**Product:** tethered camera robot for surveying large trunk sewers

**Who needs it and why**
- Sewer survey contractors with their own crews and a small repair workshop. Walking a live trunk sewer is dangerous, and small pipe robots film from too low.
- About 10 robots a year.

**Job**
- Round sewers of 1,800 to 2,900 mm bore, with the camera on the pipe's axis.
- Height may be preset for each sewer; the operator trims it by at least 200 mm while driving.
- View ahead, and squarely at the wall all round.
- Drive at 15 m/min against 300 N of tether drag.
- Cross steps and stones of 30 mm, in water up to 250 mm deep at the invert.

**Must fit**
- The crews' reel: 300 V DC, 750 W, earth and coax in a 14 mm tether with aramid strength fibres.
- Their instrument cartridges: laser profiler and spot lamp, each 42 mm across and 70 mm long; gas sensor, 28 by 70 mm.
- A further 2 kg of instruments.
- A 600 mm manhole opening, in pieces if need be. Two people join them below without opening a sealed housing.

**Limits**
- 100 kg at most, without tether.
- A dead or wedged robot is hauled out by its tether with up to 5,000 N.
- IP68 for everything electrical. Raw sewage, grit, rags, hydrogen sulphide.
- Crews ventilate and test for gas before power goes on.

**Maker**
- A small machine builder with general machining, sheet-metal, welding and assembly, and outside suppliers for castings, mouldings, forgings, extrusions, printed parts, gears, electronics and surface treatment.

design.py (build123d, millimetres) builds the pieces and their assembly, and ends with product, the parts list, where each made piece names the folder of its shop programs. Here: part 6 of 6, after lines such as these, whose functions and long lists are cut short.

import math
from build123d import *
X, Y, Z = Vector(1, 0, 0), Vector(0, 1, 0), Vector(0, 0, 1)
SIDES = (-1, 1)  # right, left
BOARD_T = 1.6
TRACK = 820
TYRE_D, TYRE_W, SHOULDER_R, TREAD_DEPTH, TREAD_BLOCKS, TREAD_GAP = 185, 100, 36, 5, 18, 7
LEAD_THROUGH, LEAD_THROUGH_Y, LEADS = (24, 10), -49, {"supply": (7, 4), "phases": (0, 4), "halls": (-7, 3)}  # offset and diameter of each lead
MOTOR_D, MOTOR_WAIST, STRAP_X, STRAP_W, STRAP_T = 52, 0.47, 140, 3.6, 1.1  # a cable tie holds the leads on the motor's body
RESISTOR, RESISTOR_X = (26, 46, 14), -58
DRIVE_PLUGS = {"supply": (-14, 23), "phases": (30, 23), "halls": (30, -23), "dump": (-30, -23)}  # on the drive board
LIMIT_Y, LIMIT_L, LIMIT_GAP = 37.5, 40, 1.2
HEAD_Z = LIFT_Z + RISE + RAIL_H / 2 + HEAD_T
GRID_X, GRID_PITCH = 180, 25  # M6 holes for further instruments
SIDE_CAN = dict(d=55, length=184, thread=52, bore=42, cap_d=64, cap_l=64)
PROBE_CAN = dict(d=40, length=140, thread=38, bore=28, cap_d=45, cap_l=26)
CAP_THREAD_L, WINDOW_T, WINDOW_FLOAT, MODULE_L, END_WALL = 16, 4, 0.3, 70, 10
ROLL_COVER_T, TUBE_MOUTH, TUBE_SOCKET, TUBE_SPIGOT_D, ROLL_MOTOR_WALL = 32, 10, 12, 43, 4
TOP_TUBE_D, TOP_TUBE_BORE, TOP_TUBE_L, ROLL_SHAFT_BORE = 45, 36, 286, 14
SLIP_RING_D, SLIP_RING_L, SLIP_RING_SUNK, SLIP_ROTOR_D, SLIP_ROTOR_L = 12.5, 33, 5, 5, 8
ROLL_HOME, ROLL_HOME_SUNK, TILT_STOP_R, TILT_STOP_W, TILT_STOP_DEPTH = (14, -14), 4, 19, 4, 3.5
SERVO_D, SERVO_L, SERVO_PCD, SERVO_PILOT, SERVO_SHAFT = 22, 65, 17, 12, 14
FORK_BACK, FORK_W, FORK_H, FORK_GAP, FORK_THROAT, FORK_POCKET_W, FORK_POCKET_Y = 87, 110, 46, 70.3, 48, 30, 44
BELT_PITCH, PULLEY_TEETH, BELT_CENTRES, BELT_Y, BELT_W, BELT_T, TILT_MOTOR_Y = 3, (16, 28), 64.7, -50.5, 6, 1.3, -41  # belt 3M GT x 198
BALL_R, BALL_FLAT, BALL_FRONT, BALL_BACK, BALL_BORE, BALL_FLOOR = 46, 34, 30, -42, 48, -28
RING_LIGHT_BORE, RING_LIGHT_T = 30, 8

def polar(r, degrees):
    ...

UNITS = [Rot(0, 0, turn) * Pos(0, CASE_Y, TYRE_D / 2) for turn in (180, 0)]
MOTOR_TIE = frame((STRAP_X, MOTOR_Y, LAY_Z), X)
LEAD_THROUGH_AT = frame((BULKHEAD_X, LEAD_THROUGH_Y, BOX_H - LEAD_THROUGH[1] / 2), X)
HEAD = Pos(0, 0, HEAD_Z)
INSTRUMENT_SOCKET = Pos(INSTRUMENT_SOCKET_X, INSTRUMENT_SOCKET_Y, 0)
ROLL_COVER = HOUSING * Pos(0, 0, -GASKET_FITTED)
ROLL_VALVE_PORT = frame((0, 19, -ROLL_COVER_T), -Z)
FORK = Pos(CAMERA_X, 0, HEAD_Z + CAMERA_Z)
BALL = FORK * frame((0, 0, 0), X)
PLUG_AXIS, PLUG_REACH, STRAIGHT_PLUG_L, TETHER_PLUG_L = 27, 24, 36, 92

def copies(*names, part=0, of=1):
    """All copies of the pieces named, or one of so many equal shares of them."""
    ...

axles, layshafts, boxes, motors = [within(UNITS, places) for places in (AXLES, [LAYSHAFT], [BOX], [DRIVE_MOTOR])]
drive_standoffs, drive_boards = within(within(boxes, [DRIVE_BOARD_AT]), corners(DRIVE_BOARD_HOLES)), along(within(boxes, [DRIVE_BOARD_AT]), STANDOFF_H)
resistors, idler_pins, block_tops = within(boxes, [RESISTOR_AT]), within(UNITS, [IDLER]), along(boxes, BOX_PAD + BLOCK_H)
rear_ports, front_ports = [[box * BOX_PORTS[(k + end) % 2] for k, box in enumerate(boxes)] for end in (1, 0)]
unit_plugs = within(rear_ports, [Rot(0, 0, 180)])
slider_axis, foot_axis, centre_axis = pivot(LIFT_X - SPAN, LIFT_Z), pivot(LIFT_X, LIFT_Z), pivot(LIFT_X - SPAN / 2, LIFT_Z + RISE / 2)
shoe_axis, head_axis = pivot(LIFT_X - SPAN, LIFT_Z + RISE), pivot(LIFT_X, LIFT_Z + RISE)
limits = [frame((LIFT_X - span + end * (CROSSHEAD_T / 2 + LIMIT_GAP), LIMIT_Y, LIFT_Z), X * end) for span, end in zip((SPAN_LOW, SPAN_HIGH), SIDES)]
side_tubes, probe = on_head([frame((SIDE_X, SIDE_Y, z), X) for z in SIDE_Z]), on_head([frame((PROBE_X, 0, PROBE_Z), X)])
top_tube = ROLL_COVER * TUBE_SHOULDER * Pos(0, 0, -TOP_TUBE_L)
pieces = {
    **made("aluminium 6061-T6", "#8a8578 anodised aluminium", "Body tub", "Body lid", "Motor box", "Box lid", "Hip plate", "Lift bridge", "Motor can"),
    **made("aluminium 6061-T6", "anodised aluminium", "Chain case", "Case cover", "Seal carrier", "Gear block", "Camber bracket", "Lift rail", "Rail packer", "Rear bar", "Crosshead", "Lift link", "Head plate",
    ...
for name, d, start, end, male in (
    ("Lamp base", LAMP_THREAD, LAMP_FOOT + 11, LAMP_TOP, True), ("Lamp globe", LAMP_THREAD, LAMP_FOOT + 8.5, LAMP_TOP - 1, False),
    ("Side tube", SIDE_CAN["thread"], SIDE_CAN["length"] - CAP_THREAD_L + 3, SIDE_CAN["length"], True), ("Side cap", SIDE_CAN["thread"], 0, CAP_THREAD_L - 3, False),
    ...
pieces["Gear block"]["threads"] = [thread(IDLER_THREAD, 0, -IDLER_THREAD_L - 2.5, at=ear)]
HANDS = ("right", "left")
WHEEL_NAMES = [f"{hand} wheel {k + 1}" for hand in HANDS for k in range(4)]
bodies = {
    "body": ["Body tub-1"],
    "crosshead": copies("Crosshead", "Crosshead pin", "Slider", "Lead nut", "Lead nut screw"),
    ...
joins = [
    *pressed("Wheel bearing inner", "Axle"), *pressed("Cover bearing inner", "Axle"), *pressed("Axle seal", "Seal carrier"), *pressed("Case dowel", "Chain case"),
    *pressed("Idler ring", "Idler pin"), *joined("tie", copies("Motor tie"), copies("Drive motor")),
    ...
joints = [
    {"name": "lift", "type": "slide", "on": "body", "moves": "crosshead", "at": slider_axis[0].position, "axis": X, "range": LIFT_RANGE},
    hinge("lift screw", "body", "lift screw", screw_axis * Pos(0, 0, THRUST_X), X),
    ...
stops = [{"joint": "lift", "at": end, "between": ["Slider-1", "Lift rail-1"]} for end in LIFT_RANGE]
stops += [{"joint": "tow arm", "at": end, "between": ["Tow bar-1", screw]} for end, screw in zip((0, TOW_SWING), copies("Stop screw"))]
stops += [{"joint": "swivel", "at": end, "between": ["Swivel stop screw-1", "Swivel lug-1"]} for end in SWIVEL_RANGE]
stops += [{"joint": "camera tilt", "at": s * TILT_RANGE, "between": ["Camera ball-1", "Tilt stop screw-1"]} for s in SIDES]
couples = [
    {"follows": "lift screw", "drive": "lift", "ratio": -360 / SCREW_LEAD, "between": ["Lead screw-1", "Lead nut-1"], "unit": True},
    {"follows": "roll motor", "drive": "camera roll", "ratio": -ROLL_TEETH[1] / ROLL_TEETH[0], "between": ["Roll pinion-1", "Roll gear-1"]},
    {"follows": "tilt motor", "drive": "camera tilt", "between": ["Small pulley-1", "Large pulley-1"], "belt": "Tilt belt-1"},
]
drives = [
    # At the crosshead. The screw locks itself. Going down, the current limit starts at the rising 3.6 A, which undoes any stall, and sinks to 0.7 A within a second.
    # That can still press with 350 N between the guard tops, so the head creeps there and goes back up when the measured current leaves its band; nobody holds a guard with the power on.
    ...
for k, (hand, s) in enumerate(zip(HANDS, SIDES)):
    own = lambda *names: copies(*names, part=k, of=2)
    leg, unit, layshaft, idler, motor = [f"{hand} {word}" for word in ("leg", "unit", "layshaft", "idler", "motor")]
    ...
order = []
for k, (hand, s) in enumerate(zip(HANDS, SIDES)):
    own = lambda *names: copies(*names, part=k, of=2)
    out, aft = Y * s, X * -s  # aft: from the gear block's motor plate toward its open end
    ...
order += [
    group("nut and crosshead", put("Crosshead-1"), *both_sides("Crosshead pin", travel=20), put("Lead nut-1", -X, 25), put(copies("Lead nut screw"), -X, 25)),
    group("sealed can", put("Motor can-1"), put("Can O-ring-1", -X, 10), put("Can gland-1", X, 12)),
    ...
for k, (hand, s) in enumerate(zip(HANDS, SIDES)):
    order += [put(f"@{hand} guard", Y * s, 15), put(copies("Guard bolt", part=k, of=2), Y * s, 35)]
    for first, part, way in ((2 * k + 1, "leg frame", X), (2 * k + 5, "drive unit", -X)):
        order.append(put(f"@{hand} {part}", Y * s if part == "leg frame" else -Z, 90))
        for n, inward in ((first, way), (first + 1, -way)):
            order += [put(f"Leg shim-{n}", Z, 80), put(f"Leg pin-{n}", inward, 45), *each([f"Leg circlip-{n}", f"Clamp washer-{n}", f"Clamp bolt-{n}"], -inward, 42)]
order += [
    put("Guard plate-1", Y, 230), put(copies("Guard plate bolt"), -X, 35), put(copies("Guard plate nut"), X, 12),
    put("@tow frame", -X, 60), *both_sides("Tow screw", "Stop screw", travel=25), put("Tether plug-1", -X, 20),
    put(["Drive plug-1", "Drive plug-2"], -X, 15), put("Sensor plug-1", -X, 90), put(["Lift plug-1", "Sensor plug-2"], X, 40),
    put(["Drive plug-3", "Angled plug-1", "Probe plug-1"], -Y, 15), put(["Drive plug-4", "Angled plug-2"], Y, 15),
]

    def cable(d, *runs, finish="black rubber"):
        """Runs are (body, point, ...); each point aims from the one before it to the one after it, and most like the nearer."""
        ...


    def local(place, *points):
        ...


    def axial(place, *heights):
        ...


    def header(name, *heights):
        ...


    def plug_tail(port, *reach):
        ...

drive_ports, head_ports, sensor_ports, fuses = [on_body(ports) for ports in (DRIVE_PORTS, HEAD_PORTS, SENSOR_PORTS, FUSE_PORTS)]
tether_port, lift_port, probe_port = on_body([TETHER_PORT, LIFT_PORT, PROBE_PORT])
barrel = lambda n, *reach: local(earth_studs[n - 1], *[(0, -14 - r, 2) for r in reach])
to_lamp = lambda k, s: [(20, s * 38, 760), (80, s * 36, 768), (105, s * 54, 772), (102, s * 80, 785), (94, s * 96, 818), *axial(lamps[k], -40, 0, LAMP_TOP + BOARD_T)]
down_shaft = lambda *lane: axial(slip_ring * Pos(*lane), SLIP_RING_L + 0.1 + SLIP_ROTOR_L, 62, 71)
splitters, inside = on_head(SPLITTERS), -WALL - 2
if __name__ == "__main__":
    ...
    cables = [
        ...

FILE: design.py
        cable(3, ("body", *axial(sensor_ports[1], STRAIGHT_PLUG_L, STRAIGHT_PLUG_L + 8), (332, 37, 352), (328, 36, 384), (290, 35, 398), (200, 34, 400), *axial(limits[1], LIMIT_L + 25, LIMIT_L))),
        cable(3, ("body", *header("rear limit", 0, 25), (50, 56, 350), (0, 58, 354), (-120, 50, 350), *axial(sensor_ports[0], -45, inside))),
        cable(3, ("body", *axial(sensor_ports[0], STRAIGHT_PLUG_L, STRAIGHT_PLUG_L + 10), (-290, LIMIT_Y, 364), *axial(limits[0], LIMIT_L + 14, LIMIT_L))),
        # head trunks, with slack for the top of the lift
        cable(7, ("body", *plug_tail(head_ports[0], 0, 12), (-214, -131, 412), (-278, -178, 470)),
              ("head", (-332, -216, 558), (-329, -200, 616), (-297, -153, 671), (-266, -108, 702), (-262, -70, 730), *local(splitters[0], (-44, 0, 10), (-32, 0, 10)))),
        cable(6, ("body", *plug_tail(head_ports[1], 0, 14), (-186, 142, 394), (-196, 178, 345), (-208, 222, 296), (-222, 268, 296), (-233, 280, 340), (-246, 250, 449)),
              ("head", (-265, 205, 571), (-264, 150, 660), (-266, 98, 712), (-262, 62, 731), *local(splitters[1], (-44, 0, 10), (-32, 0, 10)))),
        cable(5, ("body", *plug_tail(probe_port, 0, 12), (-196, -134, 418), (-266, -182, 474)),  # the probe's lead runs beside the right trunk
              ("head", (-321, -221, 558), (-319, -205, 618), (-288, -158, 675), (-256, -114, 708), (-250, -72, 744), (-246, -10, 742), (-256, 36, 754), (-292, 50, 770), (-312, 22, 771),
               *axial(probe[0], -62, -48, -38, -10, PROBE_CAN["length"] - MODULE_L))),
        # leads on the head; their spare length hangs in loops outside the guards, and the lamps' leads are laced through the riser, clear of them
        cable(5, ("head", *local(splitters[0], (-6, -12, 10), (-6, -36, 10)), (-176, -120, 698), (-136, -135, 648), (-76, -145, 626), (-40, -160, 650), (-50, -172, 700), (-98, -170, 765), (-130, -158, 815), *axial(side_tubes[0], -92, -78, -66, -10, SIDE_CAN["length"] - MODULE_L))),
        cable(5, ("head", *local(splitters[0], (-16, -12, 10), (-16, -34, 10)), (-204, -108, 705), (-186, -116, 661), (-140, -122, 638), (-94, -124, 664), (-80, -132, 706), *axial(side_tubes[1], -36, -10, SIDE_CAN["length"] - MODULE_L))),
        cable(5, ("head", *local(splitters[0], (32, 6, 12), (50, 6, 12)), (-60, -40, 748), *to_lamp(0, -1))),
        cable(5, ("head", *local(splitters[1], (-16, 12, 10), (-16, 32, 10)), (-222, 104, 700), (-228, 112, 640), (-182, 116, 612), (-149, 114, 660), (-140, 106, 722), (-128, 86, 762), (-108, 54, 771), (-72, 38, 768), *to_lamp(1, 1))),
        cable(5, ("head", *local(splitters[1], (32, 6, 12), (50, 12, 12), (72, 14, 12), (192, 14, 12)), *local(HEAD * INSTRUMENT_SOCKET, (-54, -6, 12), (-32, -6, 12)))),
        cable(6, ("head", *local(splitters[1], (-32, -7, 12), (-44, -7, 12)), (-290, 38, 745), (-324, 28, 785), (-322, 12, 840), *axial(top_tube, -56, -44, -34, -10, 60, TOP_TUBE_L + TUBE_SOCKET - SERVO_L))),
        # camera
        cable(2.5, ("head", *local(ROLL_COVER, (6, -43, -75), (6.5, -42, -85), (6, -33, -92), (2.5, -24.5, -85), (0, -23.5, -72), (0, -23.5, -22), (0, -21.5, -10), (0, -14, -6.5), (0, -6, -8), (0, 0, -SLIP_RING_SUNK)))),
        *[cable(1.4, ("fork", *down_shaft(1.5, s), *local(FORK, (-78.5, 6, s), (-77.5, 14, s), (-77.5, 26, s), (-73, 34, s), (-66, 31, s * 2), (-BELT_CENTRES, TILT_MOTOR_Y + SERVO_L, s * 4)))) for s in SIDES],
        *[cable(d, ("fork", *down_shaft(*lane), *local(FORK, *[(x, y, z + over) for x, y, z in ((-78.5, 5, 3.1), (-77.1, 14, 3.3), (-76.8, 36, 3.3), (-62, 50, 0), (-30, 51, 0), (-9, 53, 0), (-2.3, 51, 0), (0, 45, 0))])),
                ("camera", *local(FORK, (0, 26, over), (0, 15, over)))) for d, lane, over in ((2, (-0.4, 0.3), -0.4), (1, (-0.2, 1.9), 1.3))],  # supply and video; zoom and focus
        *[cable(1, ("fork", *down_shaft(-1 - s * 0.8, s * 0.7 - 1.2), *local(FORK, *[(x, y, z + s * 0.6) for x, y, z in ((-78.5, 5, -3), (-77.1, 14, -3), (-76.8, 36, -3), (-62, 48, -3), (-30, 50, -3))],
                                                                              (-21, 49, s - 1), (-TILT_STOP_R, FORK_POCKET_Y, s * 1.5)))) for s in SIDES],
        *[cable(1, ("head", *local(ROLL_COVER, (11, -13.5 - s / 2, 1.2), (6, -13.5 - s / 2, 1.4), (1.2 + s * 0.6, -14.5 - s / 2, -1.5), (s * 2, -19, -7.5),
                                   *[(x + s * 2.2, y, z) for x, y, z in ((0, -22, -13), (0, -23.5, -24), (0, -23.5, -72), (2.5, -24.5, -85), (6, -33, -92), (6.5, -42, -85), (6, -43, -75))]))) for s in SIDES],
        *[cable(1, ("camera", *local(BALL, (s, 20, BALL_FRONT - RING_LIGHT_T), (s, 20.5, 14), (s, 20, 8), (s, 17, 3))), finish=f"{colour} rubber") for s, colour in zip(SIDES, ("red", "black"))],
        # earth
        cable(3, ("body", *axial(tether_port, inside, inside - 8), (-180, -12, 312), (-178, -16, 292), *barrel(1, 10, 0)), finish="green rubber"),
        cable(3, ("body", *barrel(2, 0, 6), (-240, -6, 305), (-283, 4, 302)), ("tow arm", (-325, 18, 293), (-357, 35, 281), (-401, 45, 258), (-448, 55, 240), (-486, 60, 223), *barrel(3, 10, 0))),
        cable(3, ("tow arm", *barrel(4, 0, 10), (-548, 54, 224), (-590, 56, 232), (-618, 58, 218)), ("tether", *barrel(5, 8, 0)), finish="green rubber"),
    ]
    for k, (hand, s) in enumerate(zip(HANDS, SIDES)):
        unit, board = f"{hand} unit", lambda name, *heights: axial(drive_boards[k] * Pos(*DRIVE_PLUGS[name], BOARD_T), *heights)
        bulkhead = lambda name, *runs: local(boxes[k] * LEAD_THROUGH_AT, *[(LEADS[name][0], 0, run) for run in runs])
        tied = lambda name, *runs: local(UNITS[k] * MOTOR_TIE, *[(*polar(MOTOR_WAIST * MOTOR_D + LEADS[name][1] / 2, 90 - 1.4 * LEADS[name][0]), run) for run in runs])
        over_block = [*local(boxes[k], (170, -24, 68)), *tied("supply", 8, -8), *bulkhead("supply", 110, 90, 20, 8, -8), *local(boxes[k], (-110, -24, 70))] if s < 0 else []
        cables += [
            cable(7, ("body", *plug_tail(drive_ports[k], 0, 10), (-236, s * 112, 288), (-220, s * 110, 248), (-170, s * 98, 200), (-134, s * 96, 145)),  # the loop pays out as the leg goes down
                  (unit, (-165, s * 138, 130), (-222, s * 196, 172), *plug_tail(unit_plugs[k], 20, 0))),
            cable(4, (unit, *axial(rear_ports[k], inside, inside - 15), *over_block, *board("supply", 14, 0)), finish="red rubber"),
            cable(3, (unit, *board("dump", 0, 22), *local(boxes[k], (-120, -54, 56), (-75, -42, 52)), *axial(resistors[k], RESISTOR[2] + 10, RESISTOR[2])), finish="red rubber"),
            *[cable(d, (unit, *board(name, 0, 30), *bulkhead(name, -25, -8, 8, 20, 90, 110), *tied(name, -8, 8, 33))) for name, (_, d) in LEADS.items() if name != "supply"],
        ]

    product = {
        "name": "Eight-wheeled trunk sewer inspection robot",
        "yearly": 10,
        "pieces": pieces,
        "bodies": bodies,
        "joins": joins,
        "joints": joints,
        "stops": stops,
        "loops": [{"between": ["inner links", "outer links"], "at": centre_axis[0].position, "axis": Y},
                  {"between": ["head", "inner links"], "type": "slot", "at": shoe_axis[0].position, "axis": Y, "along": X}],
        "couples": couples,
        "drives": drives,
        "rolls": {"along": X, "wheels": [[name, tyre] for name, tyre in zip(WHEEL_NAMES, copies("Tyre"))]},
        "tools": [{"on": "Head plate-1", "at": [GRID_X, 0, HEAD_Z], "payload_kg": 2}],
        "cables": cables,
        "order": order,
        "show": [
            {"light": True, "seconds": 0.3},
            {"move": {"roll": 400, "lift": -95}, "seconds": 1.8},
            {"move": {"lift": 150, "tow arm": 15}, "seconds": 1.4},
            {"move": {"camera tilt": -90}, "seconds": 0.7},
            {"move": {"camera roll": 360}, "seconds": 1.6},
            {"move": {"roll": 700, "lift": 0, "camera tilt": 0, "tow arm": 0}, "seconds": 1.4},
        ],
        # The open tow frame bears the 5 kN within 7 degrees of straight, and 1.5 kN at 20; a robot that isn't wedged skids into line at 400 N of side pull.
        "spec": {"grams": 80000, "size": [None, TRACK + TYRE_W, None], "volts": 300, "watts": 750, "ip": 68, "loads": [{"on": "Tether nut-1", "newtons": 5000, "way": -X}],
                 "flows": [{"of": "nitrogen", "bar": 0.5, "in": (ROLL_COVER * ROLL_VALVE_PORT * Pos(0, 0, -15)).position, "out": (BALL * Pos(0, -BALL_BORE / 2 + 3, 0)).position}]},
    }
